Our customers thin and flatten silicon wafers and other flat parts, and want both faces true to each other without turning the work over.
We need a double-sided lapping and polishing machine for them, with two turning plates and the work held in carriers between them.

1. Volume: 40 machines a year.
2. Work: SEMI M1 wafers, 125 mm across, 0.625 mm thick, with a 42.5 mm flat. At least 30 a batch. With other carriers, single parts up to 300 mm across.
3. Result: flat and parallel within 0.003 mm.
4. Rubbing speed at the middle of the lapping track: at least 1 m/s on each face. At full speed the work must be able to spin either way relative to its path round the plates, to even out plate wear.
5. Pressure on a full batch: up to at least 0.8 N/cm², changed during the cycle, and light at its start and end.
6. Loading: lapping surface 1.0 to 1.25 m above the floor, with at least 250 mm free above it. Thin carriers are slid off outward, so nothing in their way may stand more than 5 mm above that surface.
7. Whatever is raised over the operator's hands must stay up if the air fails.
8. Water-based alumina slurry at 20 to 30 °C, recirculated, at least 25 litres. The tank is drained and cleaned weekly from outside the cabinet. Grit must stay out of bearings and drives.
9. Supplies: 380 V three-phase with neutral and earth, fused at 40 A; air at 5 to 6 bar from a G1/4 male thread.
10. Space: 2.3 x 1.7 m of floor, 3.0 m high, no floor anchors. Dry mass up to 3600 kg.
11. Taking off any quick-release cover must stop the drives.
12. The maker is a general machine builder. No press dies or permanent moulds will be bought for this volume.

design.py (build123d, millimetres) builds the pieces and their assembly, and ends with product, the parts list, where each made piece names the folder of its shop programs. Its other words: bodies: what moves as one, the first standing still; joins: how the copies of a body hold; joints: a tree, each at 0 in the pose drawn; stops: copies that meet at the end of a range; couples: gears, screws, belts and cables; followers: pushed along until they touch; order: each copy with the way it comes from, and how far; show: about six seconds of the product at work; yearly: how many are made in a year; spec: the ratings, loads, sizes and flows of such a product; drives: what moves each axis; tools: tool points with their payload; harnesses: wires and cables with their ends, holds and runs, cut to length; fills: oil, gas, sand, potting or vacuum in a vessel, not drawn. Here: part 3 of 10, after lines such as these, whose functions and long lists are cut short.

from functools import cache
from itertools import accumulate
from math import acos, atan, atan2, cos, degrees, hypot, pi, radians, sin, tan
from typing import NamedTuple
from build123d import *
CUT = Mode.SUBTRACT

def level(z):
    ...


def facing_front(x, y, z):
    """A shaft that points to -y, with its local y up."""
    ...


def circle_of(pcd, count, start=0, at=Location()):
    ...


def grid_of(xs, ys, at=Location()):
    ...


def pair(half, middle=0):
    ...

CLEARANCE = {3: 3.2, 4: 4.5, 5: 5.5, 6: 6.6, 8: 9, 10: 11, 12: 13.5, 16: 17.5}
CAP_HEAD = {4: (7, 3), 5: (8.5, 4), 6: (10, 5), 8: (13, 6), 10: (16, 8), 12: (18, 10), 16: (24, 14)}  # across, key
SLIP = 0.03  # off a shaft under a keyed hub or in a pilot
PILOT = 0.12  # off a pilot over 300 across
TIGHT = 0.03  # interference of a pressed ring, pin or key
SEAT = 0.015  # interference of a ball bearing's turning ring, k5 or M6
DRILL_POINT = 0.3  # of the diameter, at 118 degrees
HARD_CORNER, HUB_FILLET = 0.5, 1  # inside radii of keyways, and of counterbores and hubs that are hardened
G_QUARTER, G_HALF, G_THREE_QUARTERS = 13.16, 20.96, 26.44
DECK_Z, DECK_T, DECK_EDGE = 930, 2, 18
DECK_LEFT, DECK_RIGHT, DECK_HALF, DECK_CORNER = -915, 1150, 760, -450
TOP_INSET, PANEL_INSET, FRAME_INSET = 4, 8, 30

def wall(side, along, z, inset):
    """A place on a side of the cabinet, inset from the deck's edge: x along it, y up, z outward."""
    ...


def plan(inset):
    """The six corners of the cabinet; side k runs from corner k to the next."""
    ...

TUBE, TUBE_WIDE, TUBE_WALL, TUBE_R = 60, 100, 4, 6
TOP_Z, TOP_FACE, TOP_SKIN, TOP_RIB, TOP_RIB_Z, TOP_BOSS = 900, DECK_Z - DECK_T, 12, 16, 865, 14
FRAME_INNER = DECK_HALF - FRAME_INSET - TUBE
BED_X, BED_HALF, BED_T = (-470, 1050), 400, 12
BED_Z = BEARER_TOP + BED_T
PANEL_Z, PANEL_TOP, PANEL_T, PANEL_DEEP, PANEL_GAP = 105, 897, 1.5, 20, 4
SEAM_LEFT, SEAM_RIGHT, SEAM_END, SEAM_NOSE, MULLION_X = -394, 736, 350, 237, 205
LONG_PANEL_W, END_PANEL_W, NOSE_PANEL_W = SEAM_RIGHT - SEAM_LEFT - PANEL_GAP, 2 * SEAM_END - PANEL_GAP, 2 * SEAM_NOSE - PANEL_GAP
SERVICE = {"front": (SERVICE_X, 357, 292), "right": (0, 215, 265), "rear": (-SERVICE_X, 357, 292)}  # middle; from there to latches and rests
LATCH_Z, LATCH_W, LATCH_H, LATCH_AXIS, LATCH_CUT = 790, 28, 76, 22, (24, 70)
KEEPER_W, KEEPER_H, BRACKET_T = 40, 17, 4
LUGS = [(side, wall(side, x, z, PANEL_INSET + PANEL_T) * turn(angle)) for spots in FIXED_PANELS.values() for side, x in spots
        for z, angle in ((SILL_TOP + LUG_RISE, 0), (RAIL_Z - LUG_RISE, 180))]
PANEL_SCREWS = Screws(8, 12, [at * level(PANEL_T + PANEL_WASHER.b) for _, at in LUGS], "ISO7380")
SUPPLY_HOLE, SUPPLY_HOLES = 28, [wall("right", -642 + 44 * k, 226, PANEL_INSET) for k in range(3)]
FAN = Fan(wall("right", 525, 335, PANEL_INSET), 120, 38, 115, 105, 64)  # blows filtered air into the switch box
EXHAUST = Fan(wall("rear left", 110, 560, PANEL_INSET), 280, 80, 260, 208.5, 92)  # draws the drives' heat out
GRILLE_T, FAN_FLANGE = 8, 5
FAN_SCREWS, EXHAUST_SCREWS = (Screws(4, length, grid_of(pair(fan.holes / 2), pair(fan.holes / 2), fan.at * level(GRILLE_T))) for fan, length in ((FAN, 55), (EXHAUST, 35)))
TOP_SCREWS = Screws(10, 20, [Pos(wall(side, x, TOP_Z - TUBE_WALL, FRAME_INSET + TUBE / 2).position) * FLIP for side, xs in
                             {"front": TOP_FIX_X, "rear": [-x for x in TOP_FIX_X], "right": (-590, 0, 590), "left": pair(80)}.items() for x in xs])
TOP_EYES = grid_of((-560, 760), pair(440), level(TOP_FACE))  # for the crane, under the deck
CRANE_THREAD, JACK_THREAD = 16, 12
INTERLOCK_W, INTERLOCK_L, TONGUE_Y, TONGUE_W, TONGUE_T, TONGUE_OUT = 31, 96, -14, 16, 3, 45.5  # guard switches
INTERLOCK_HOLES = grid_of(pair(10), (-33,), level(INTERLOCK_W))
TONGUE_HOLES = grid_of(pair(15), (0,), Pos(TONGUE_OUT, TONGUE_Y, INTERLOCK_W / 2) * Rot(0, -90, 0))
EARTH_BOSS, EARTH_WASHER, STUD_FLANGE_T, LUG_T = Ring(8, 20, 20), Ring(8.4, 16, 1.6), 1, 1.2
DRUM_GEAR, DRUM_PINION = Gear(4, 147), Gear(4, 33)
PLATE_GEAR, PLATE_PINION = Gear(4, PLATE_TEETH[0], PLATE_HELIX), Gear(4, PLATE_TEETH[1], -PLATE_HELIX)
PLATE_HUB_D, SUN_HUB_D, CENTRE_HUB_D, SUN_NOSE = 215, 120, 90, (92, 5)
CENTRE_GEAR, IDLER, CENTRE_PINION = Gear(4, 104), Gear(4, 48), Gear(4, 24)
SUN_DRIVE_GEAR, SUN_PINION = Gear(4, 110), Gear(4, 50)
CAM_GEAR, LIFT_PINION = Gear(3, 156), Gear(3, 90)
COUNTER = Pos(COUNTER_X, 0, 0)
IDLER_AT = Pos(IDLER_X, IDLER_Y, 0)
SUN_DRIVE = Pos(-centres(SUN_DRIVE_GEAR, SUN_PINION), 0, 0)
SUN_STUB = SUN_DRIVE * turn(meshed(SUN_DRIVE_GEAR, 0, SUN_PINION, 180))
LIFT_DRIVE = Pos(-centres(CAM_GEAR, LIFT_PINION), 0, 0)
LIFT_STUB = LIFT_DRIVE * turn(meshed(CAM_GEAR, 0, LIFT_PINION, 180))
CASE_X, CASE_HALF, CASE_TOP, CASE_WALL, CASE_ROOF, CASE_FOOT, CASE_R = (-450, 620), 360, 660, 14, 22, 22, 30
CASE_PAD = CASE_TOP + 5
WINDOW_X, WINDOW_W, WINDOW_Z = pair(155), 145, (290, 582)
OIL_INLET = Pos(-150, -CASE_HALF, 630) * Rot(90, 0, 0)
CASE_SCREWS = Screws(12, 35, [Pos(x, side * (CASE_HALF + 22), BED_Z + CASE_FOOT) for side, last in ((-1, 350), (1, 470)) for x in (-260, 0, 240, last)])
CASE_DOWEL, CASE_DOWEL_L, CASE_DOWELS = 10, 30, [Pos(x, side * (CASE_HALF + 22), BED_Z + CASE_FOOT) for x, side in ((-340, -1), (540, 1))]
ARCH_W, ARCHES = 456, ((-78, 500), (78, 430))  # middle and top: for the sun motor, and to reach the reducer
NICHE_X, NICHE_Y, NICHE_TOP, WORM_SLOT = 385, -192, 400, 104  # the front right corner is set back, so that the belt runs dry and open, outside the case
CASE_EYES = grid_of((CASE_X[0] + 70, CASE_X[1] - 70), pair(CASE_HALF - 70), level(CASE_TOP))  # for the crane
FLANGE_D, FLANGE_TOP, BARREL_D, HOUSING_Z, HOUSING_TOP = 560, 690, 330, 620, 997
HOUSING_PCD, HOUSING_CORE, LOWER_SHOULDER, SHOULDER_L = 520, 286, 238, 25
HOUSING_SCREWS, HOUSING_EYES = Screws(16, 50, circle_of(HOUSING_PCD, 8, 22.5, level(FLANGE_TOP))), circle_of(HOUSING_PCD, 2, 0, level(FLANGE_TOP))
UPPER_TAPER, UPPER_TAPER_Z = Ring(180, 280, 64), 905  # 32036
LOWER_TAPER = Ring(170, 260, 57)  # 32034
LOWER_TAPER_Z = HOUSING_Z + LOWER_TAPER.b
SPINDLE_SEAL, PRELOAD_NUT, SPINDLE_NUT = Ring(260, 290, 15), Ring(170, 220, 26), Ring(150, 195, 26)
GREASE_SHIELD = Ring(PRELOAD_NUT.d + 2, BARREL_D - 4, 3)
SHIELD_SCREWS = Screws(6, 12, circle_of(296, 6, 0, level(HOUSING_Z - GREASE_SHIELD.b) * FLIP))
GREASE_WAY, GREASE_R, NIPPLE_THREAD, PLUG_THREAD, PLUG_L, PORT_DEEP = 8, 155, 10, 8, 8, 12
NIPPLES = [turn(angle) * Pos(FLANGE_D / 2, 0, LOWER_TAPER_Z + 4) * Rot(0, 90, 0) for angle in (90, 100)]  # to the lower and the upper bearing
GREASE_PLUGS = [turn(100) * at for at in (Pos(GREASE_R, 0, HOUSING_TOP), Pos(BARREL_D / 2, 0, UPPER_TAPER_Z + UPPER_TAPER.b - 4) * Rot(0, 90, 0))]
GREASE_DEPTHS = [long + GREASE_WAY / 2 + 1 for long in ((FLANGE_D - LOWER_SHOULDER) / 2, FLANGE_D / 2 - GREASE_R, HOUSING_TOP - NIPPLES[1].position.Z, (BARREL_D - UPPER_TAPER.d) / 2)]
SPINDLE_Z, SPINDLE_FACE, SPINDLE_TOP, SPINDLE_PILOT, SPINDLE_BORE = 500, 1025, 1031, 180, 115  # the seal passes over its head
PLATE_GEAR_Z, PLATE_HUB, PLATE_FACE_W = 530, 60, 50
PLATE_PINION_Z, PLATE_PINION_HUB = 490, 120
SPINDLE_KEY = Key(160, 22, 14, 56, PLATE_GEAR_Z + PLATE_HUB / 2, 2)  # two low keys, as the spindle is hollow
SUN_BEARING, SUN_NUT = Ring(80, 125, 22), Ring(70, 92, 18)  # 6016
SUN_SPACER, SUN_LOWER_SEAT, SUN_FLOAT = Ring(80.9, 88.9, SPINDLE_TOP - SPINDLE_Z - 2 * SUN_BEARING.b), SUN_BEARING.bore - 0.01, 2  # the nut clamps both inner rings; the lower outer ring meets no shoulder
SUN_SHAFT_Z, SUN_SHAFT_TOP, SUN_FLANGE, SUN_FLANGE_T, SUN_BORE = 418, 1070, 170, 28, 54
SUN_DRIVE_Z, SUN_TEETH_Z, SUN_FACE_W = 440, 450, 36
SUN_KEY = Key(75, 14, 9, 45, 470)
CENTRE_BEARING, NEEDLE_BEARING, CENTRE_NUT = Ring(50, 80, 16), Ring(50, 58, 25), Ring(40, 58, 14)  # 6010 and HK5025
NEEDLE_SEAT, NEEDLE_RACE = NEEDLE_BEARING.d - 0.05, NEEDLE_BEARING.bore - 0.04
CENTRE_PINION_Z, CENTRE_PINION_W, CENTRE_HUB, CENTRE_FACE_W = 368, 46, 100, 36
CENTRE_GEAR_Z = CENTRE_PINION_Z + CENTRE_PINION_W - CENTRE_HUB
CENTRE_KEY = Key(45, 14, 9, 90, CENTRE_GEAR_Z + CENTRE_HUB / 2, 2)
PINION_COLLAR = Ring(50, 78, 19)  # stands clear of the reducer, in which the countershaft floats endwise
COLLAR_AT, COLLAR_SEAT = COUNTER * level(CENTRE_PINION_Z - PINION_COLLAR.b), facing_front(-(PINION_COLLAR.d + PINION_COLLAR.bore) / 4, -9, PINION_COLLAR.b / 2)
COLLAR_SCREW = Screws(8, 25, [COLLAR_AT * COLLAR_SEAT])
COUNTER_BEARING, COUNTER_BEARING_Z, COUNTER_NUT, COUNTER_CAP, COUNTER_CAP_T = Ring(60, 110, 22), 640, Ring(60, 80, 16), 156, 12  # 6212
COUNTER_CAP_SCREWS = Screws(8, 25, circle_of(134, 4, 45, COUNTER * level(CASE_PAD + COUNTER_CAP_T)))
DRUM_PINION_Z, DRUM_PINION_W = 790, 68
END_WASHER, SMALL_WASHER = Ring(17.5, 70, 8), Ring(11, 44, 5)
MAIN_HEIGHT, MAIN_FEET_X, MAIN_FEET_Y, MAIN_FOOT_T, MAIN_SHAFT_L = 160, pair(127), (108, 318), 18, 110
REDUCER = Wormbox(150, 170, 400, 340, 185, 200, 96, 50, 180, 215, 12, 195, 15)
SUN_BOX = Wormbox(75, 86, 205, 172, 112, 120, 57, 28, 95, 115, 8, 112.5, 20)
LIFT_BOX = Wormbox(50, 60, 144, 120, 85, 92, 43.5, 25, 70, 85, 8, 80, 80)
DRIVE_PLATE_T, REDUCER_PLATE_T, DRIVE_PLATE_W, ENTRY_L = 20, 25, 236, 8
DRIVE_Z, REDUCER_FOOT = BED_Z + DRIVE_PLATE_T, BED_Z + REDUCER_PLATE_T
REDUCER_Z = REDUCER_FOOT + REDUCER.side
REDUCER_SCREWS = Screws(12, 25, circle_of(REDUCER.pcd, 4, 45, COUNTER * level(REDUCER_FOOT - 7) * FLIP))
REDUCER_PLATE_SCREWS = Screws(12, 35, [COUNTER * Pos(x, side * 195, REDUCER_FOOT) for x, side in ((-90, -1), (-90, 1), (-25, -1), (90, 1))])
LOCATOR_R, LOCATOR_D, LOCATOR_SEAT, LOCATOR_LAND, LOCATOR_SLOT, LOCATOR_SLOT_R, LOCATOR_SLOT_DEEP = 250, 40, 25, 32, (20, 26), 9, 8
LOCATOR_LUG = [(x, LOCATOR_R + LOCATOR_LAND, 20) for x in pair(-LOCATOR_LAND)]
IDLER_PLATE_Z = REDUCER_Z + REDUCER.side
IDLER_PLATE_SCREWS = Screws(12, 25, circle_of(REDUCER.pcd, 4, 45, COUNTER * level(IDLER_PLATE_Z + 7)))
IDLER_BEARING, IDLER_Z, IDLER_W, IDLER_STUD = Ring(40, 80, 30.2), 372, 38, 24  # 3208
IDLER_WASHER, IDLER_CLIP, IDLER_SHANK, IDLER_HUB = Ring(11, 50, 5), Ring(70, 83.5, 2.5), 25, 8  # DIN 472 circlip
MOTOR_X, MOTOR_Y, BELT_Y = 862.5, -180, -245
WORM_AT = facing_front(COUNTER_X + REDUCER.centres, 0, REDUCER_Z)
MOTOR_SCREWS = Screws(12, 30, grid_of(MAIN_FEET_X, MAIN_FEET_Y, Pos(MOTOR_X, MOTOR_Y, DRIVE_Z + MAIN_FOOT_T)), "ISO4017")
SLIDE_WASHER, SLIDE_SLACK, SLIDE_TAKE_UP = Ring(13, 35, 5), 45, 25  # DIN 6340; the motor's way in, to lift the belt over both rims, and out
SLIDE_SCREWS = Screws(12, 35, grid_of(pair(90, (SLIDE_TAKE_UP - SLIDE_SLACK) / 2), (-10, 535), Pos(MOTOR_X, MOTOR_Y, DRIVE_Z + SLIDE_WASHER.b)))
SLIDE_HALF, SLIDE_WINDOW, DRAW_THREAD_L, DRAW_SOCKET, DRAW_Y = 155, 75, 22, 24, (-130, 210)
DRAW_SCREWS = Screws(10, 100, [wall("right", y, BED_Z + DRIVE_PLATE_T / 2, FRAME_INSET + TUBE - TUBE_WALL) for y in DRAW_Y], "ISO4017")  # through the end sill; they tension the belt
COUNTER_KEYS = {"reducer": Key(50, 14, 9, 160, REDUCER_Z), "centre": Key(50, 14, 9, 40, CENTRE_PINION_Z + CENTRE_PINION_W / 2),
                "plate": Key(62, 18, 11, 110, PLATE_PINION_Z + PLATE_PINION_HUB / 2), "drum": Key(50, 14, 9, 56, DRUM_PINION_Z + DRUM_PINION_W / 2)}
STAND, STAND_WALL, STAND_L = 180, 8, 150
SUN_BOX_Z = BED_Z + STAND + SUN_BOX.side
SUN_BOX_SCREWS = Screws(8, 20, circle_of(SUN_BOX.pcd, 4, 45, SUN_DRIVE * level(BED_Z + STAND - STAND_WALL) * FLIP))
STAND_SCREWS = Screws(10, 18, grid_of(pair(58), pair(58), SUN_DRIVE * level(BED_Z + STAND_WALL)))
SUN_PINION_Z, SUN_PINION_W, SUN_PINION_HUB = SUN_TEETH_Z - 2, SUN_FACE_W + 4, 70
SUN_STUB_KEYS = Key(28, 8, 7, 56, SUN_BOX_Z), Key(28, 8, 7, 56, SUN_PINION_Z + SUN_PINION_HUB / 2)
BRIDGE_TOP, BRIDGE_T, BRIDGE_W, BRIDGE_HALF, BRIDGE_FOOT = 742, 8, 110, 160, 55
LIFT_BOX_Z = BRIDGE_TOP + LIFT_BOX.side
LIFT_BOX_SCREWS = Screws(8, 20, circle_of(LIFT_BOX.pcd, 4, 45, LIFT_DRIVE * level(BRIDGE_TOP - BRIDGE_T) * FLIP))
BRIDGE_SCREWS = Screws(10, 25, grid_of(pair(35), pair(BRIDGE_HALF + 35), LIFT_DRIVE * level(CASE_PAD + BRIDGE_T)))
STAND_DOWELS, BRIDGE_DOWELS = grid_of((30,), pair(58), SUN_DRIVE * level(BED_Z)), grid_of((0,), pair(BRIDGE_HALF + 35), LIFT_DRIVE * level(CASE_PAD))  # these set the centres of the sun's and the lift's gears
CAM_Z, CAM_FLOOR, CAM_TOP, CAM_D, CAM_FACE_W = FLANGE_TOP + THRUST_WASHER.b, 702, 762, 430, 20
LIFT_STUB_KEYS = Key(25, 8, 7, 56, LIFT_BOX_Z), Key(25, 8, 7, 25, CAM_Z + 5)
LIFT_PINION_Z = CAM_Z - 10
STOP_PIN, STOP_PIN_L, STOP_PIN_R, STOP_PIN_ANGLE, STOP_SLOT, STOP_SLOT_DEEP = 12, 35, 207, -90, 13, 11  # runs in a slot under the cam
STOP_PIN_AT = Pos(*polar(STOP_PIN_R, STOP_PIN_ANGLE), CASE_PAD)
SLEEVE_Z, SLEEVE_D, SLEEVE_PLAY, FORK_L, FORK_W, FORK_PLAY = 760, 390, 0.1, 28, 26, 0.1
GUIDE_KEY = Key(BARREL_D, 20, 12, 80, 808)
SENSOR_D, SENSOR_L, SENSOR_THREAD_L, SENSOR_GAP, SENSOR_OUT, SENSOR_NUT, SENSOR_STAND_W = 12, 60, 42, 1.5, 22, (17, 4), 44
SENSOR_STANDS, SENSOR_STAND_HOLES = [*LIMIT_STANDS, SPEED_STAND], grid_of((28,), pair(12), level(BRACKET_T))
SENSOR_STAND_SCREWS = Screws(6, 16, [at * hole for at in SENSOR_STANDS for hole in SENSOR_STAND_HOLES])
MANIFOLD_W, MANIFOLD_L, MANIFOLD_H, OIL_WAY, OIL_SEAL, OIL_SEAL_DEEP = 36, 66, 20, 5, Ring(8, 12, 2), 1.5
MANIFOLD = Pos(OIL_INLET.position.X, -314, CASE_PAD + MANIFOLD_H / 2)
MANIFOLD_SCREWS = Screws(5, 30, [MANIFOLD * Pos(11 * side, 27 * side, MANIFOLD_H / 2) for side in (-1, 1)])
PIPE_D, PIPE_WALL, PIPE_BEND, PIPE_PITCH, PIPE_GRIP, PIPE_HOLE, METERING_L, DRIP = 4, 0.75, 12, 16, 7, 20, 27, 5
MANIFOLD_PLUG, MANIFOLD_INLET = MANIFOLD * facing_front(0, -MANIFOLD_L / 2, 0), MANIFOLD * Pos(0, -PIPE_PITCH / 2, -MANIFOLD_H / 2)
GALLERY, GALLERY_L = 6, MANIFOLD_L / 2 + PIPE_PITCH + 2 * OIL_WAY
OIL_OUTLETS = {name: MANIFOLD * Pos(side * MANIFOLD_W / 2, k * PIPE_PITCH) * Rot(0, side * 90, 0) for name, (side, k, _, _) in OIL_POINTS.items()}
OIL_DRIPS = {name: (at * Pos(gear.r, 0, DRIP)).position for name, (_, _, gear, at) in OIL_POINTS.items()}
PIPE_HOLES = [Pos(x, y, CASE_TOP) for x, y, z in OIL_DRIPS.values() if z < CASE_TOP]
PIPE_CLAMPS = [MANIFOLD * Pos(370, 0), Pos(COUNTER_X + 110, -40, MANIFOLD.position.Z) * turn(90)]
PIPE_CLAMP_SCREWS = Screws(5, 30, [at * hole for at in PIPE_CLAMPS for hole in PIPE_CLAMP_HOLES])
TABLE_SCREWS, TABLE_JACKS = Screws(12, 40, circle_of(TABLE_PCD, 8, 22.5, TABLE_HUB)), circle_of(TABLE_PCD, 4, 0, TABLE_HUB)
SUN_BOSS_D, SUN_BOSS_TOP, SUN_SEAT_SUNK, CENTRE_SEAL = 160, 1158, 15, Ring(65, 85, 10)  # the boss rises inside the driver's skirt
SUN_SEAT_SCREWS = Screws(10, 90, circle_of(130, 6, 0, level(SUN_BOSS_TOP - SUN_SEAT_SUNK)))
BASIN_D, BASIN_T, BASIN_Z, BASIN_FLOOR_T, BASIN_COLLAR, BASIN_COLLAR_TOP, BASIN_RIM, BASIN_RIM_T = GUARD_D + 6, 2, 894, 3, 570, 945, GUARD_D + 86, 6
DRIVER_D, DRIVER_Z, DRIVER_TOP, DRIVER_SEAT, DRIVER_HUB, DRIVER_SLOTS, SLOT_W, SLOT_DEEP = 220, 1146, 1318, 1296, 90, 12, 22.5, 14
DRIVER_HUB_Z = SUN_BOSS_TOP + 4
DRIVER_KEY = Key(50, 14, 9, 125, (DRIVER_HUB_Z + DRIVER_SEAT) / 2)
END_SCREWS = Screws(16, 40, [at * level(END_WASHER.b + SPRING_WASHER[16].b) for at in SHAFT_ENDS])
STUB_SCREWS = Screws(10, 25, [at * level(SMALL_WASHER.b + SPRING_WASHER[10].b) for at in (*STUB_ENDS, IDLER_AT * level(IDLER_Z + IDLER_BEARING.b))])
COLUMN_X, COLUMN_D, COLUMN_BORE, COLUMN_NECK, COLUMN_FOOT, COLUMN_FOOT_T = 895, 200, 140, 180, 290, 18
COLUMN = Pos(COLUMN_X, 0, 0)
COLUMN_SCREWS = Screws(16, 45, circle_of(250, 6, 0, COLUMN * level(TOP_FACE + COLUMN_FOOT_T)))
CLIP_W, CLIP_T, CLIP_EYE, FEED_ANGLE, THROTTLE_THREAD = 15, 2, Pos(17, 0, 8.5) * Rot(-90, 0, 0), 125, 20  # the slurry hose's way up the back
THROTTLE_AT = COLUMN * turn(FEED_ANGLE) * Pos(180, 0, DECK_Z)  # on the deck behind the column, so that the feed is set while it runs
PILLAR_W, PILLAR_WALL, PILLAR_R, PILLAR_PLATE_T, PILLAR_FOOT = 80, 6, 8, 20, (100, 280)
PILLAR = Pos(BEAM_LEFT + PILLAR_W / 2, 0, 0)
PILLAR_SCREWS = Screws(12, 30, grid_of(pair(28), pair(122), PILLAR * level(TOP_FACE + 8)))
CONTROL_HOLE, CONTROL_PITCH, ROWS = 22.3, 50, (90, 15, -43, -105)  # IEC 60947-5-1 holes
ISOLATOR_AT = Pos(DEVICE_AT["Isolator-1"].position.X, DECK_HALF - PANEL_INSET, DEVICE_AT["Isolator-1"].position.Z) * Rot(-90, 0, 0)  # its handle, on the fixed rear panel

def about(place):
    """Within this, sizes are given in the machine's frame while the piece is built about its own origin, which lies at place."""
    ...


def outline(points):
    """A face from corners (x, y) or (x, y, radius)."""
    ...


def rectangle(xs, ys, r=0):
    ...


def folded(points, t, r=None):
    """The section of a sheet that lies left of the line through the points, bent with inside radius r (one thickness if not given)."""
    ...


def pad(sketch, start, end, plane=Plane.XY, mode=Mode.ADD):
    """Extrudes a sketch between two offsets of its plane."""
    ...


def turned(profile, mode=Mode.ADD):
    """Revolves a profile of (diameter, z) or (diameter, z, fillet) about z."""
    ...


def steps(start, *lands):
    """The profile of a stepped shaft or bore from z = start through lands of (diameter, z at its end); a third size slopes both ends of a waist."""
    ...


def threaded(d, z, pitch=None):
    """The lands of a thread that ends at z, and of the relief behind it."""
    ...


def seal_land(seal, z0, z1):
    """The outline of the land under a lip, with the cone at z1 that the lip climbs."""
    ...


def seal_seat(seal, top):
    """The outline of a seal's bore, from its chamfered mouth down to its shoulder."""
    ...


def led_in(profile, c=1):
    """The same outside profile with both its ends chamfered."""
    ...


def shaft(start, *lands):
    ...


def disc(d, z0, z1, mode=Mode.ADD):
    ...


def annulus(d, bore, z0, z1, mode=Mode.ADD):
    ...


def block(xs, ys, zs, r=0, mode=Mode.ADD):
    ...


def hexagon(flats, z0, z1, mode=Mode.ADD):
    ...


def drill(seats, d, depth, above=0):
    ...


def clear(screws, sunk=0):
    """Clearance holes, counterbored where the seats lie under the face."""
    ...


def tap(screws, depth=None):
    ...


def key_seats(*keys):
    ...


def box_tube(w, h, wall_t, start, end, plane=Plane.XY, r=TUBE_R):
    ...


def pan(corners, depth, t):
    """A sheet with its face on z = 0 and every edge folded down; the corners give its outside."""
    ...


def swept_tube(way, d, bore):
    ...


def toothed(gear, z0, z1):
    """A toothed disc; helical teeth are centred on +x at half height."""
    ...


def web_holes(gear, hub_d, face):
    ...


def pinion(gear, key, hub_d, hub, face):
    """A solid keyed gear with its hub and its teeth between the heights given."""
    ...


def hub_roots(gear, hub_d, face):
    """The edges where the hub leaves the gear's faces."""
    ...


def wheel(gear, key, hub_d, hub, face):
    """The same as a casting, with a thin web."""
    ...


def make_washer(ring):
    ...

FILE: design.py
def make_interlock():
    half = INTERLOCK_W / 2
    with BuildPart() as switch:
        block(pair(half), (ENTRY_L - INTERLOCK_L, 0), (0, INTERLOCK_W), 2)
        block((-11, half), pair(TONGUE_T + 1, TONGUE_Y), pair(TONGUE_W / 2 + 1, half), mode=CUT)
        with Locations(facing_front(0, ENTRY_L - INTERLOCK_L, half)):
            hexagon(20, 0, ENTRY_L)  # gland
        drill(INTERLOCK_HOLES, 4.3, INTERLOCK_W)
    return switch.part


def make_interlock_tongue():
    with BuildPart() as tongue:
        block((-8, TONGUE_OUT - STUD_FLANGE_T), pair(TONGUE_T / 2, TONGUE_Y), pair(TONGUE_W / 2, INTERLOCK_W / 2))
        block((-4, 4), pair(TONGUE_T, TONGUE_Y), pair(TONGUE_W / 4, INTERLOCK_W / 2), mode=CUT)  # the switch's cam catches here
        block(pair(TONGUE_T / 2, TONGUE_OUT - STUD_FLANGE_T - TONGUE_T / 2), pair(7, TONGUE_Y), pair(22, INTERLOCK_W / 2))
        drill(TONGUE_HOLES, CLEARANCE[4], 0, STUD_FLANGE_T + TONGUE_T)
    return tongue.part


def top_casting(stock=0):
    under, face, opening = TOP_FACE - TOP_SKIN, TOP_FACE + stock, BASIN_D + 6
    pad(outline(plan(TOP_INSET)), TOP_Z, face)
    pad(outline([(*p, 10) for p in plan(TOP_INSET + TOP_RIB)]), TOP_Z, under, mode=CUT)
    disc(opening + 2 * TOP_RIB, TOP_Z + 2, under)
    for seats, low in ((TOP_SCREWS.seats, TOP_Z - stock), (TOP_EYES, TOP_Z)):  # pads on the rails, and bosses for the crane's eyes
        with Locations(*[Pos(seat.position.X, seat.position.Y) for seat in seats]):
            disc(TUBE, low, under)
    reach = FRAME_INNER - 10
    pad(outline([(-reach, under), (-reach, TOP_Z), (-280, TOP_RIB_Z), (280, TOP_RIB_Z), (reach, TOP_Z), (reach, under)]), *pair(TOP_RIB / 2, COLUMN_X), Plane.YZ)  # ribs and bosses
    with Locations(*grid_of((0,), pair(330))):
        block((620, DECK_RIGHT - FRAME_INSET - TUBE - 10), pair(TOP_RIB / 2), (TOP_RIB_Z, under))
    with Locations(COLUMN):
        disc(COLUMN_FOOT - 10, TOP_Z - TOP_BOSS, under)
        disc(COLUMN_BORE, TOP_RIB_Z, face, CUT)
    with Locations(PILLAR):
        block(*(pair(size / 2) for size in PILLAR_FOOT), (TOP_Z + 2, under), 12)
    disc(opening, TOP_RIB_Z, face, CUT)


def make_cabinet_top():
    with BuildPart() as top, about(level(TOP_Z)):
        top_casting()
        tap(TOP_SCREWS)
        tap(COLUMN_SCREWS)
        tap(PILLAR_SCREWS, TUBE)
        drill(TOP_EYES, CRANE_THREAD, TOP_FACE - TOP_Z)
        drill([THROTTLE_AT], THROTTLE_THREAD, DECK_T + TOP_SKIN)
    return top.part


def make_deck():
    with BuildPart() as deck:
        pan(plan(0), DECK_EDGE, DECK_T)
        disc(BASIN_D + 2, -DECK_T, 0, CUT)
        drill([COLUMN], COLUMN_FOOT + 2, DECK_T)
        drill([level(-DECK_Z) * THROTTLE_AT], THROTTLE_THREAD + 1, DECK_T)
        with Locations(PILLAR):
            block(*(pair(size / 2 + 1) for size in PILLAR_FOOT), (-DECK_T, 0), 11, CUT)
    return deck.part


def flat_panel(wide):
    pan([(-wide / 2, 0), (wide / 2, 0), (wide / 2, PANEL_TOP - PANEL_Z), (-wide / 2, PANEL_TOP - PANEL_Z)], PANEL_DEEP, PANEL_T)


def panel_at(side):
    return wall(side, SERVICE[side][0] if side in SERVICE else 0, PANEL_Z, PANEL_INSET)


def make_service_panel(side, wide):
    with BuildPart() as panel:
        flat_panel(wide)
        with Locations(*grid_of(pair(SERVICE[side][1]), (LATCH_Z - PANEL_Z,))):
            block(*(pair(size / 2 + 0.1) for size in LATCH_CUT), (-PANEL_T, 0), mode=CUT)
    return panel.part


def make_long_panel():
    return make_service_panel("front", LONG_PANEL_W)


def make_end_panel():
    return make_service_panel("right", END_PANEL_W)


def make_nose_panel():
    with BuildPart() as panel:
        flat_panel(NOSE_PANEL_W)
        with about(panel_at("left")):
            clear(PANEL_SCREWS)
    return panel.part


def corner_at(k):
    return Pos(*plan(PANEL_INSET)[k], PANEL_Z)


def corner_sheet(way):
    """The sheet round a right-hand corner: way is -1 at the front and 1 at the rear."""
    (x, y), x0, y0 = plan(PANEL_INSET)[2], SEAM_RIGHT + PANEL_GAP / 2, SEAM_END + PANEL_GAP / 2
    line = [(u, way * v) for u, v in ((x - PANEL_DEEP, y0), (x, y0), (x, y), (x0, y), (x0, y - PANEL_DEEP))]
    pad(folded(line[::way], PANEL_T), PANEL_Z, PANEL_TOP)
    clear(PANEL_SCREWS)
    drill([at * Pos(0, -70, PANEL_T) for _, at in LUGS[1:8:2]], 8, PANEL_T)  # spare fixing holes


def make_front_corner_panel():
    with BuildPart() as panel, about(corner_at(1)):
        corner_sheet(-1)
        drill(SUPPLY_HOLES, SUPPLY_HOLE, PANEL_T)
    return panel.part


def make_rear_corner_panel():
    with BuildPart() as panel, about(corner_at(2)):
        corner_sheet(1)
        drill([FAN.at], FAN.bore, PANEL_T)
        clear(FAN_SCREWS)
        drill([ISOLATOR_AT], CONTROL_HOLE, PANEL_T)
    return panel.part


def make_front_slant_panel():
    nose, corner = plan(PANEL_INSET)[5], plan(PANEL_INSET)[0]
    x1, y0 = SEAM_LEFT - PANEL_GAP / 2, -SEAM_NOSE - PANEL_GAP / 2
    with BuildPart() as panel, about(corner_at(0)):
        pad(folded([(nose[0] + PANEL_DEEP, y0), (nose[0], y0), nose, corner, (x1, corner[1]), (x1, corner[1] + PANEL_DEEP)], PANEL_T), PANEL_Z, PANEL_TOP)
        clear(PANEL_SCREWS)
    return panel.part


def make_rear_slant_panel():
    front = make_front_slant_panel()
    with BuildPart() as panel:
        mirror(front, Plane.XZ)
        with about(corner_at(3)):
            drill([EXHAUST.at], EXHAUST.bore, PANEL_T)
            clear(EXHAUST_SCREWS)
    return panel.part


def make_latch_body():
    with BuildPart() as body:
        block(pair(LATCH_W / 2), pair(LATCH_H / 2), (0, 2), 3)
        block(*(pair(size / 2) for size in LATCH_CUT), (-18, 0))
        drill([Pos(0, LATCH_AXIS, 2)], 10.1, 20)
    return body.part


def make_latch_clamp():
    with BuildPart() as clamp:
        box_tube(LATCH_CUT[0] + 8, LATCH_CUT[1] + 8, 4, -PANEL_T - 8, -PANEL_T, r=4)
    return clamp.part


def make_latch_lever():
    with BuildPart() as lever:
        block(pair(8), (-52, 10), (2.1, 6), 3)
        disc(10, PANEL_INSET - FRAME_INSET - 3, 2.1)
    return lever.part


def make_latch_cam():
    behind = PANEL_INSET - FRAME_INSET
    with BuildPart() as cam:
        block(pair(9), (-9, 26), (behind - 3, behind), 9)
        disc(16, behind, -18.1)
        disc(10, behind - 3, 0, CUT)
    return cam.part


def make_fan_frame(fan):
    with BuildPart() as frame:
        for z in (0, fan.deep - FAN_FLANGE):
            block(pair(fan.size / 2), pair(fan.size / 2), (z, z + FAN_FLANGE), 6)
        disc(fan.bore + 4, 0, fan.deep)
        disc(fan.bore, 0, fan.deep, CUT)
        disc(fan.hub, 0, FAN_FLANGE)
        with PolarLocations(0, 3):
            block((fan.hub / 2 - 2, fan.bore / 2 + 1), pair(3), (0, FAN_FLANGE))
        drill(grid_of(pair(fan.holes / 2), pair(fan.holes / 2), level(fan.deep)), 4.3, fan.deep)
    return frame.part


def make_fan_rotor(fan):
    root, tip = fan.hub / 2 - 4.5, 0.475 * fan.bore
    with BuildPart() as rotor:
        shaft(FAN_FLANGE, (12, FAN_FLANGE + 2), (fan.hub, fan.deep - 2))
        with Locations(*[at * Rot(40, 0, 0) for at in circle_of(root + tip, 5, 0, level(fan.deep / 2 + 2))]):
            Box(tip - root, fan.deep - 2, 1.5)
    return rotor.part


def make_fan_grille(fan):
    with BuildPart() as grille:
        block(pair(fan.size / 2 + 3), pair(fan.size / 2 + 3), (0, GRILLE_T), 6)
        annulus(fan.bore, 36, 0, GRILLE_T, CUT)
        for d in range(56, fan.bore - 10, 21):
            annulus(d, d - 5, GRILLE_T - 3, GRILLE_T)
        with PolarLocations(0, 8):
            block((17, fan.bore / 2 + 1.5), pair(1.5), (GRILLE_T - 3, GRILLE_T))
        drill(grid_of(pair(fan.holes / 2), pair(fan.holes / 2)), CLEARANCE[FAN_SCREWS.d], 0, GRILLE_T)
    return grille.part


# ================================================================ gear case and shafts
def arch(span, top, r):
    return outline([(span[0], BED_Z), (span[1], BED_Z), (span[1], top, r), (span[0], top, r)])


def case_casting():
    ceiling, inner_x = CASE_TOP - CASE_ROOF, (CASE_X[0] + CASE_WALL, CASE_X[1] - CASE_WALL)
    with BuildPart() as case, about(level(BED_Z)):
        block(CASE_X, pair(CASE_HALF), (BED_Z, CASE_TOP), CASE_R)
        block(inner_x, pair(CASE_HALF - CASE_WALL), (BED_Z, ceiling), CASE_R - CASE_WALL, CUT)
        fillet(case.edges().filter_by_position(Axis.Z, ceiling - BED_Z - 1, CASE_TOP), 8)
        with Locations(*grid_of((0,), pair((BED_HALF + CASE_HALF - CASE_WALL) / 2))):
            block((CASE_X[0] + CASE_R + 10, CASE_X[1] - CASE_R - 10), pair((BED_HALF - CASE_HALF + CASE_WALL) / 2), (BED_Z, BED_Z + CASE_FOOT), 12)
        with Locations(*grid_of((-210, 0, 210), (0,))):
            block(pair(CASE_WALL / 2), pair(CASE_HALF - CASE_WALL), (HOUSING_Z - 18, ceiling))  # ribs and bosses
        disc(BARREL_D + 50, HOUSING_Z, ceiling)
        block(pair(18, MANIFOLD.position.X), (CASE_WALL - CASE_HALF, MANIFOLD.position.Y + 16), (OIL_INLET.position.Z - 16, ceiling))
        with Locations(*CASE_EYES):
            disc(3 * CRANE_THREAD, -2 * CRANE_THREAD, -CASE_ROOF)
        disc(FLANGE_D + 25, CASE_TOP, CASE_PAD)
        for places, long, wide in ((grid_of((0,), pair(BRIDGE_HALF + BRIDGE_FOOT / 2), LIFT_DRIVE), BRIDGE_W, BRIDGE_FOOT + 4), ([MANIFOLD], MANIFOLD_W, MANIFOLD_L),
                                   ([at * Pos(SENSOR_STAND_W / 2 - 2, 0) for at in SENSOR_STANDS], SENSOR_STAND_W + 4, SENSOR_STAND_W), (PIPE_CLAMPS, PIPE_PITCH, 3 * PIPE_PITCH)):
            with Locations(*[level(-at.position.Z) * at for at in places]):
                block(pair(long / 2 + 3), pair(wide / 2 + 3), (CASE_TOP, CASE_PAD), 6)
        with Locations(COUNTER):
            disc(COUNTER_CAP + 4, HOUSING_Z, CASE_PAD)
            disc(COUNTER_BEARING.d - 12, HOUSING_Z, CASE_PAD, CUT)
        disc(BARREL_D, BED_Z, CASE_PAD, CUT)
        disc(BARREL_D + 20, BED_Z, HOUSING_Z, CUT)
        for x in WINDOW_X:
            pad(rectangle(pair(WINDOW_W / 2, x), WINDOW_Z, 22), *pair(BED_HALF), Plane.XZ, CUT)
        block((NICHE_X - CASE_WALL, inner_x[1] + 1), (CASE_WALL - CASE_HALF - 1, NICHE_Y + CASE_WALL), (BED_Z, NICHE_TOP + CASE_WALL))
        block((NICHE_X, CASE_X[1] + CASE_R), (-BED_HALF - CASE_R, NICHE_Y), (BED_Z, NICHE_TOP), 8, CUT)
        pad(arch(pair(WORM_SLOT / 2, WORM_AT.position.X), REDUCER_Z + WORM_SLOT / 2, WORM_SLOT / 2), *pair(CASE_WALL + 1, -NICHE_Y), Plane.XZ, CUT)
        for x, (y, top) in zip(CASE_X, ARCHES):
            pad(arch(pair(ARCH_W / 2, y), top, 60), *pair(CASE_WALL + 1, x), Plane.YZ, CUT)
    return case.part


def make_gear_case():
    casting, riser = case_casting(), MANIFOLD_INLET.position - OIL_INLET.position
    with BuildPart() as case:
        add(casting)
        with about(level(BED_Z)):
            drill([COUNTER * level(CASE_PAD)], COUNTER_BEARING.d, CASE_PAD - COUNTER_BEARING_Z)
            drill([OIL_INLET], G_QUARTER, PORT_DEEP)
            drill([OIL_INLET], GALLERY, riser.Y + OIL_WAY)
            drill([MANIFOLD_INLET], OIL_WAY, riser.Z + OIL_WAY)
            drill(PIPE_HOLES, PIPE_HOLE, CASE_ROOF)
            drill(CASE_EYES, CRANE_THREAD, 2 * CRANE_THREAD)
            drill(CASE_DOWELS, CASE_DOWEL - TIGHT, CASE_FOOT)
            drill(BRIDGE_DOWELS, CASE_DOWEL - TIGHT, CASE_PAD - CASE_TOP + CASE_ROOF)
            clear(CASE_SCREWS)
            for screws in (HOUSING_SCREWS, COUNTER_CAP_SCREWS, BRIDGE_SCREWS, SENSOR_STAND_SCREWS, MANIFOLD_SCREWS, PIPE_CLAMP_SCREWS):
                tap(screws)
    return case.part


def make_spindle_housing():
    with BuildPart() as housing, about(level(CASE_PAD)):
        turned([*led_in(steps(HOUSING_Z, (BARREL_D - PILOT, CASE_PAD), (FLANGE_D, FLANGE_TOP), (BARREL_D - SLEEVE_PLAY, HOUSING_TOP)), 2), *seal_seat(SPINDLE_SEAL, HOUSING_TOP),
                *steps(HOUSING_Z, (LOWER_TAPER.d - TIGHT, LOWER_TAPER_Z), (LOWER_SHOULDER, LOWER_TAPER_Z + SHOULDER_L), (HOUSING_CORE, UPPER_TAPER_Z - SHOULDER_L, 15), (256, UPPER_TAPER_Z),
                       (UPPER_TAPER.d - TIGHT, UPPER_TAPER_Z + 52), (UPPER_TAPER.d + 1, HOUSING_TOP - SPINDLE_SEAL.b))[::-1]])
        clear(HOUSING_SCREWS)
        tap(SHIELD_SCREWS)
        drill(HOUSING_EYES, CRANE_THREAD, FLANGE_TOP - CASE_PAD)
        key_seats(GUIDE_KEY)
        drill([STOP_PIN_AT], STOP_PIN - TIGHT, 0, STOP_PIN_L)
        drill(NIPPLES + GREASE_PLUGS, NIPPLE_THREAD, PORT_DEEP)
        for at, depth in zip(NIPPLES + GREASE_PLUGS, GREASE_DEPTHS):
            drill([at], GREASE_WAY, depth)
    return housing.part


def make_grease_shield():
    with BuildPart() as shield, about(level(HOUSING_Z)):
        annulus(GREASE_SHIELD.d, GREASE_SHIELD.bore, HOUSING_Z - GREASE_SHIELD.b, HOUSING_Z)
        clear(SHIELD_SCREWS)
    return shield.part

def make_main_spindle():
    shoulder = UPPER_TAPER_Z + UPPER_TAPER.b
    with BuildPart() as spindle, about(level(SPINDLE_Z)):
        turned([*led_in([*steps(SPINDLE_Z, *threaded(SPINDLE_NUT.bore, PLATE_GEAR_Z), (SPINDLE_KEY.shaft - SLIP, PLATE_GEAR_Z + PLATE_HUB), *threaded(PRELOAD_NUT.bore, HOUSING_Z + 1),
                                (LOWER_TAPER.bore + TIGHT, LOWER_TAPER_Z + 5), (LOWER_TAPER.bore - 4, UPPER_TAPER_Z - 5, 12), (UPPER_TAPER.bore + TIGHT, shoulder), (215, shoulder + 6)),
                         *seal_land(SPINDLE_SEAL, shoulder + 6, SPINDLE_FACE), *steps(SPINDLE_FACE, (SPINDLE_PILOT - SLIP, SPINDLE_TOP))]),
                *steps(SPINDLE_Z, (SUN_BEARING.d - SEAT, SPINDLE_Z + SUN_BEARING.b + SUN_FLOAT), (SPINDLE_BORE, SPINDLE_TOP - SUN_BEARING.b), (SUN_BEARING.d - SEAT, SPINDLE_TOP))[::-1]])
        key_seats(SPINDLE_KEY)
        tap(TABLE_SCREWS)
    return spindle.part


def make_sun_shaft():
    with BuildPart() as tube, about(level(SUN_SHAFT_Z)):
        turned([*led_in(steps(SUN_SHAFT_Z, *threaded(SUN_NUT.bore, SUN_DRIVE_Z), (SUN_KEY.shaft - SLIP, SPINDLE_Z + 1), (SUN_LOWER_SEAT, SPINDLE_Z + SUN_BEARING.b + 3),
                              (SUN_BEARING.bore - 2, SPINDLE_TOP - SUN_BEARING.b - 3, 3), (SUN_BEARING.bore + SEAT, SPINDLE_TOP), (92, SUN_SHAFT_TOP - SUN_FLANGE_T),
                              (SUN_FLANGE - SLIP, SUN_SHAFT_TOP))),
                *steps(SUN_SHAFT_Z, (NEEDLE_SEAT, SUN_SHAFT_Z + NEEDLE_BEARING.b), (SUN_BORE, SUN_SHAFT_TOP - CENTRE_BEARING.b - 3),
                       (CENTRE_BEARING.d - 8, SUN_SHAFT_TOP - CENTRE_BEARING.b), (CENTRE_BEARING.d - SEAT, SUN_SHAFT_TOP))[::-1]])
        key_seats(SUN_KEY)
        tap(SUN_SEAT_SCREWS)
    return tube.part


def make_centre_shaft():
    d, foot, neck, top = CENTRE_BEARING.bore, CENTRE_GEAR_Z - CENTRE_NUT.b - 4, SUN_SHAFT_TOP + 5, DRIVER_SEAT - 1
    lower = steps(foot, *threaded(CENTRE_NUT.bore, CENTRE_GEAR_Z), (CENTRE_KEY.shaft - SLIP, CENTRE_GEAR_Z + CENTRE_HUB), (NEEDLE_RACE, SUN_SHAFT_Z + NEEDLE_BEARING.b + 7),
                  (d - 1, SUN_SHAFT_TOP - CENTRE_BEARING.b - 2, 2), (d + SEAT, SUN_SHAFT_TOP), (56, neck))
    with BuildPart() as bar, about(level(CENTRE_GEAR_Z)):
        turned([(0, foot), *led_in([*lower, *seal_land(CENTRE_SEAL, neck, DRIVER_HUB_Z), *steps(DRIVER_HUB_Z, (DRIVER_KEY.shaft - SLIP, top))]), (0, top)])
        key_seats(CENTRE_KEY, DRIVER_KEY)
        tap(END_SCREWS)
    return bar.part


def make_countershaft():
    foot, nut, neck = REDUCER_Z - REDUCER.hub / 2 + 2, COUNTER_BEARING_Z + COUNTER_BEARING.b, COUNTER_NUT.bore - 3
    with BuildPart() as bar, about(level(REDUCER_Z)):
        shaft(foot, (REDUCER.bore - SLIP, CENTRE_PINION_Z + CENTRE_PINION_W), (neck, PLATE_PINION_Z - COUNTER_NUT.b - 4), *threaded(COUNTER_NUT.bore, PLATE_PINION_Z),
              (COUNTER_KEYS["plate"].shaft - SLIP, PLATE_PINION_Z + PLATE_PINION_HUB), (72, COUNTER_BEARING_Z), (COUNTER_BEARING.bore + SEAT, nut - 4), (neck, nut),
              (COUNTER_NUT.bore, nut + COUNTER_NUT.b + 4), (neck, DRUM_PINION_Z), (COUNTER_KEYS["drum"].shaft - SLIP, DRUM_PINION_Z + DRUM_PINION_W - 1))
        turned([(REDUCER.bore - 8, foot), (REDUCER.bore, foot), (REDUCER.bore, foot + 15)], CUT)  # leads it into the reducer
        key_seats(*COUNTER_KEYS.values())
        with about(COUNTER):
            tap(END_SCREWS)
    return bar.part


def make_countershaft_cap():
    low = COUNTER_BEARING_Z + COUNTER_BEARING.b - CASE_PAD
    with BuildPart() as cap:
        turned([(COUNTER_BEARING.d - 12, low), *steps(low, (COUNTER_BEARING.d - 0.1, 0), (COUNTER_CAP, COUNTER_CAP_T)), (COUNTER_NUT.d + 2, COUNTER_CAP_T), (COUNTER_NUT.d + 2, 2), (COUNTER_BEARING.d - 12, 2)])
        with about(COUNTER * level(CASE_PAD)):
            clear(COUNTER_CAP_SCREWS)
    return cap.part


def make_pinion_collar():
    bore, d, b = PINION_COLLAR
    with BuildPart() as collar:
        annulus(d, bore - SLIP, 0, b)
        block((-d, 0), pair(1), (0, b), mode=CUT)
        drill([COLLAR_SEAT], COLLAR_SCREW.d, d / 2)
        drill([COLLAR_SEAT], CLEARANCE[COLLAR_SCREW.d], -COLLAR_SEAT.position.Y)
        drill([COLLAR_SEAT], CAP_HEAD[COLLAR_SCREW.d][0] + 0.5, 0, d / 2)
    return collar.part


def make_sun_spacer():
    return make_washer(SUN_SPACER)


def make_end_washer():
    return make_washer(END_WASHER)


def make_stub_washer():
    return make_washer(SMALL_WASHER)


def make_idler_washer():
    return make_washer(IDLER_WASHER)


def make_plate_gear():
    with BuildPart() as gear:
        wheel(PLATE_GEAR, SPINDLE_KEY, PLATE_HUB_D, (0, PLATE_HUB), pair(PLATE_FACE_W / 2, PLATE_HUB / 2))
    return gear.part


def make_plate_pinion():
    hub_d, face = 105, pair(PLATE_FACE_W / 2 + 2, SPINDLE_KEY.z - PLATE_PINION_Z)
    with BuildPart() as gear:
        pinion(PLATE_PINION, COUNTER_KEYS["plate"], hub_d, (0, PLATE_PINION_HUB), face)
        fillet(hub_roots(gear, hub_d, face), HUB_FILLET)
        web_holes(PLATE_PINION, hub_d, face)
    return gear.part


def make_sun_drive_gear():
    low, high = SUN_TEETH_Z - SUN_DRIVE_Z, SPINDLE_Z - SUN_DRIVE_Z
    with BuildPart() as gear:
        wheel(SUN_DRIVE_GEAR, SUN_KEY, SUN_HUB_D, (0, high), (low, low + SUN_FACE_W))
        annulus(SUN_HUB_D + 2, SUN_NOSE[0], high - SUN_NOSE[1], high, CUT)  # the nose bears on the bearing's inner ring only
    return gear.part


def make_centre_gear():
    with BuildPart() as gear:
        wheel(CENTRE_GEAR, CENTRE_KEY, CENTRE_HUB_D, (0, CENTRE_HUB), pair(CENTRE_FACE_W / 2, CENTRE_HUB - CENTRE_PINION_W / 2))
    return gear.part


def make_centre_pinion():
    hub_d, face = 80, pair(CENTRE_FACE_W / 2 + 2, CENTRE_PINION_W / 2)
    with BuildPart() as gear:
        pinion(CENTRE_PINION, COUNTER_KEYS["centre"], hub_d, (0, CENTRE_PINION_W), face)
        fillet(hub_roots(gear, hub_d, face), HUB_FILLET)
    return gear.part


def make_drum_pinion():
    with BuildPart() as gear:
        pinion(DRUM_PINION, COUNTER_KEYS["drum"], 80, (0, DRUM_PINION_W), (0, DRUM_PINION_W))
    return gear.part


def make_sun_pinion():
    hub_d, face = 60, (0, SUN_PINION_W)
    with BuildPart() as gear:
        pinion(SUN_PINION, SUN_STUB_KEYS[1], hub_d, (0, SUN_PINION_HUB), face)
        fillet(hub_roots(gear, hub_d, face), HUB_FILLET)
    return gear.part


def make_lift_pinion():
    hub_d, face = 55, (CAM_Z - LIFT_PINION_Z, CAM_Z - LIFT_PINION_Z + CAM_FACE_W)
    with BuildPart() as gear:
        pinion(LIFT_PINION, LIFT_STUB_KEYS[1], hub_d, (0, face[1]), face)
        fillet(hub_roots(gear, hub_d, face), HUB_FILLET)
        web_holes(LIFT_PINION, hub_d, face)
    return gear.part


def make_idler():
    hub_d, face = 110, (0, IDLER_W)
    with BuildPart() as gear:
        toothed(IDLER, *face)
        disc(hub_d, -IDLER_HUB, 0)
        fillet(hub_roots(gear, hub_d, face), HUB_FILLET)
        disc(IDLER_BEARING.d - 8, 0, IDLER_W, CUT)
        disc(IDLER_BEARING.d - SEAT, -IDLER_HUB, IDLER_BEARING.b, CUT)
        disc(IDLER_CLIP.d, -IDLER_CLIP.b - 0.15, 0, CUT)
    return gear.part


def make_idler_stud():
    with BuildPart() as stud, about(level(IDLER_Z)):
        shaft(IDLER_PLATE_Z - 26, *threaded(IDLER_STUD, IDLER_PLATE_Z), (IDLER_SHANK - SLIP, IDLER_PLATE_Z + DRIVE_PLATE_T), (58, IDLER_Z - 4), (50, IDLER_Z),
              (IDLER_BEARING.bore - SEAT, IDLER_Z + IDLER_BEARING.b - 1))
        with about(IDLER_AT):
            tap(STUB_SCREWS)
    return stud.part


def make_idler_plate():
    half = DRIVE_PLATE_W / 2
    with BuildPart() as plate:
        pad(outline([(-half, -half, 30), (half, -half, 30), (half, 160, 30), *LOCATOR_LUG, (-half, 160, 30)]), 0, DRIVE_PLATE_T)
        disc(REDUCER.spigot, 0, DRIVE_PLATE_T, CUT)
        drill([Pos(0, LOCATOR_R)], LOCATOR_SEAT, 0, DRIVE_PLATE_T)
        with about(COUNTER * level(IDLER_PLATE_Z)):
            clear(IDLER_PLATE_SCREWS, DRIVE_PLATE_T)
            drill([IDLER_AT * level(IDLER_Z)], IDLER_SHANK, 50)
    return plate.part


def make_reducer_plate():
    half, long, short = DRIVE_PLATE_W / 2, 212, 160
    with BuildPart() as plate:
        pad(outline([(-half, -long, 15), (0, -long, 15), (0, -short, 15), (half, -short, 15), (half, long, 15), *LOCATOR_LUG, (-half, long, 15)]), 0, REDUCER_PLATE_T)
        disc(REDUCER.spigot, 0, REDUCER_PLATE_T, CUT)
        drill([Pos(0, LOCATOR_R)], LOCATOR_SEAT - TIGHT, 0, REDUCER_PLATE_T)
        with about(COUNTER * level(BED_Z)):
            clear(REDUCER_SCREWS, REDUCER_PLATE_T)
            clear(REDUCER_PLATE_SCREWS)
    return plate.part


def make_locating_post():
    with BuildPart() as post, about(level(BED_Z)):
        shaft(BED_Z - LOCATOR_SLOT_DEEP + 1, (LOCATOR_SLOT[0] - 2 * SLIP, BED_Z + 1), (LOCATOR_SEAT, REDUCER_FOOT), (LOCATOR_D, IDLER_PLATE_Z - 1),
              (LOCATOR_SEAT - SLIP, IDLER_PLATE_Z + DRIVE_PLATE_T))
    return post.part


def make_motor_slide():
    slot = CLEARANCE[SLIDE_SCREWS.d] + 1.5
    with BuildPart() as plate:
        block(pair(SLIDE_HALF), (-35, 560), (0, DRIVE_PLATE_T), 15)
        block(pair(SLIDE_WINDOW), (20, 490), (0, DRIVE_PLATE_T), 20, CUT)
        for y in DRAW_Y:
            block((0, SLIDE_HALF - DRAW_THREAD_L), pair(slot / 2, y - MOTOR_Y), (0, DRIVE_PLATE_T), 2, CUT)  # the draw screws run out here
        with about(Pos(MOTOR_X, MOTOR_Y, BED_Z)):
            drill(MOTOR_SCREWS.seats, MOTOR_SCREWS.d, MAIN_FOOT_T + DRIVE_PLATE_T)
            tap(DRAW_SCREWS)
            with Locations(*SLIDE_SCREWS.seats):
                block((-SLIDE_TAKE_UP - slot / 2, SLIDE_SLACK + slot / 2), pair(slot / 2), (-SLIDE_SCREWS.length, 0), slot / 2, CUT)  # to tension the belt
    return plate.part


def make_sun_drive_stand():
    with BuildPart() as stand:
        with Locations(level(STAND / 2)):
            box_tube(STAND, STAND, STAND_WALL, *pair(STAND_L / 2), Plane.YZ, 2 * STAND_WALL)
        disc(SUN_BOX.spigot, STAND / 2, STAND, CUT)
        with about(SUN_DRIVE * level(BED_Z)):
            clear(SUN_BOX_SCREWS)
            clear(STAND_SCREWS)
            drill(STAND_DOWELS, CASE_DOWEL + SLIP, 0, STAND_WALL)
    return stand.part


def make_sun_stub():
    d = SUN_BOX.bore - SLIP
    with BuildPart() as stub, about(level(SUN_BOX_Z)):
        shaft(SUN_BOX_Z - SUN_BOX.hub / 2 + 1, (d, SUN_BOX_Z + SUN_BOX.hub / 2), (40, SUN_PINION_Z), (d, SUN_PINION_Z + SUN_PINION_HUB - 1))
        key_seats(*SUN_STUB_KEYS)
        with about(SUN_STUB):
            tap(STUB_SCREWS)
    return stub.part


def make_lift_stub():
    d = LIFT_BOX.bore - SLIP
    with BuildPart() as stub, about(level(LIFT_BOX_Z)):
        shaft(LIFT_PINION_Z + 1, (d, CAM_Z + CAM_FACE_W), (35, LIFT_BOX_Z - LIFT_BOX.hub / 2), (d, LIFT_BOX_Z + LIFT_BOX.hub / 2 - 1))
        key_seats(*LIFT_STUB_KEYS)
        with about(LIFT_STUB):
            tap(STUB_SCREWS)
    return stub.part


def make_lift_bridge():
    high, leg, toe = BRIDGE_TOP - BRIDGE_T - CASE_PAD, BRIDGE_HALF - BRIDGE_T, BRIDGE_HALF + BRIDGE_FOOT
    with BuildPart() as bridge:
        pad(folded([(-toe, 0), (-leg, 0), (-leg, high), (leg, high), (leg, 0), (toe, 0)], BRIDGE_T, 10), *pair(BRIDGE_W / 2), Plane.YZ)
        disc(LIFT_BOX.spigot, high, high + BRIDGE_T, CUT)
        with about(LIFT_DRIVE * level(CASE_PAD)):
            clear(LIFT_BOX_SCREWS)
            clear(BRIDGE_SCREWS)
            drill(BRIDGE_DOWELS, CASE_DOWEL + SLIP, 0, BRIDGE_T)
    return bridge.part


# ================================================================ sensors and drip oiling
def make_sensor_stand(z):
    high = z - CASE_PAD
    with BuildPart() as stand:
        pad(folded([(0, high + 16), (0, 0), (SENSOR_STAND_W, 0)], BRACKET_T), *pair(SENSOR_STAND_W / 2), Plane.XZ)
        drill([level(high) * Rot(0, 90, 0)], SENSOR_D + 0.5, 0, BRACKET_T)
        drill(SENSOR_STAND_HOLES, CLEARANCE[SENSOR_STAND_SCREWS.d], BRACKET_T)
    return stand.part


def make_sensor():
    with BuildPart() as sensor:
        shaft(0, (SENSOR_D, SENSOR_THREAD_L), (10.5, SENSOR_L))
    return sensor.part


def make_oil_manifold():
    with BuildPart() as manifold:
        Box(MANIFOLD_W, MANIFOLD_L, MANIFOLD_H)
        with about(MANIFOLD):
            drill([MANIFOLD_PLUG, *OIL_OUTLETS.values()], PLUG_THREAD, PORT_DEEP)
            with Locations(MANIFOLD_PLUG):
                turned([(0, 0), (GALLERY, 0), (GALLERY, -GALLERY_L), (0, -GALLERY_L - DRILL_POINT * GALLERY)], CUT)
            drill(OIL_OUTLETS.values(), OIL_WAY, MANIFOLD_W / 2 - 1)
            drill([MANIFOLD_INLET], OIL_WAY, 0, MANIFOLD_H / 2 - 1)
            drill([MANIFOLD_INLET], OIL_SEAL.d, 0, OIL_SEAL_DEEP)
            clear(MANIFOLD_SCREWS)
    return manifold.part


def make_manifold_seal():
    with BuildPart() as seal:
        Torus((OIL_SEAL.bore + OIL_SEAL.b) / 2, OIL_SEAL.b / 2)
    return seal.part


def make_metering_unit():
    with BuildPart() as unit:
        shaft(-7, (PLUG_THREAD, METERING_L))
        hexagon(10, 0, 14)
        hexagon(10, METERING_L - 10, METERING_L)  # the nut that closes the olive
        disc(2, -7, METERING_L, CUT)
        disc(PIPE_D, METERING_L - PIPE_GRIP, METERING_L, CUT)
    return unit.part


def pipe_corners(name):
    """From the metering unit over the case, and down onto the teeth."""
    (x0, y0, z0), (x, y, z), round_x = (OIL_OUTLETS[name] * level(METERING_L - PIPE_GRIP)).position, OIL_DRIPS[name], PIPE_CLAMPS[1].position.X
    over = [(x, y0, z0), (x, y - 60, z0), (x, y - 60, z + 25), (x, y, z + 25)]
    between = {"drum": over, "lift": over, "idler": [(round_x, y0, z0), (round_x, y, z0), (x, y, z0)]}
    return [Vector(corner) - MANIFOLD.position for corner in ((x0, y0, z0), *between.get(name, [(x, y0, z0), (x, y, z0)]), (x, y, z))]


def make_oil_pipe(name):
    with BuildPart() as pipe:
        with BuildLine() as way:
            FilletPolyline(pipe_corners(name), radius=PIPE_BEND)
        swept_tube(way.wire(), PIPE_D, PIPE_D - 2 * PIPE_WALL)
    return pipe.part
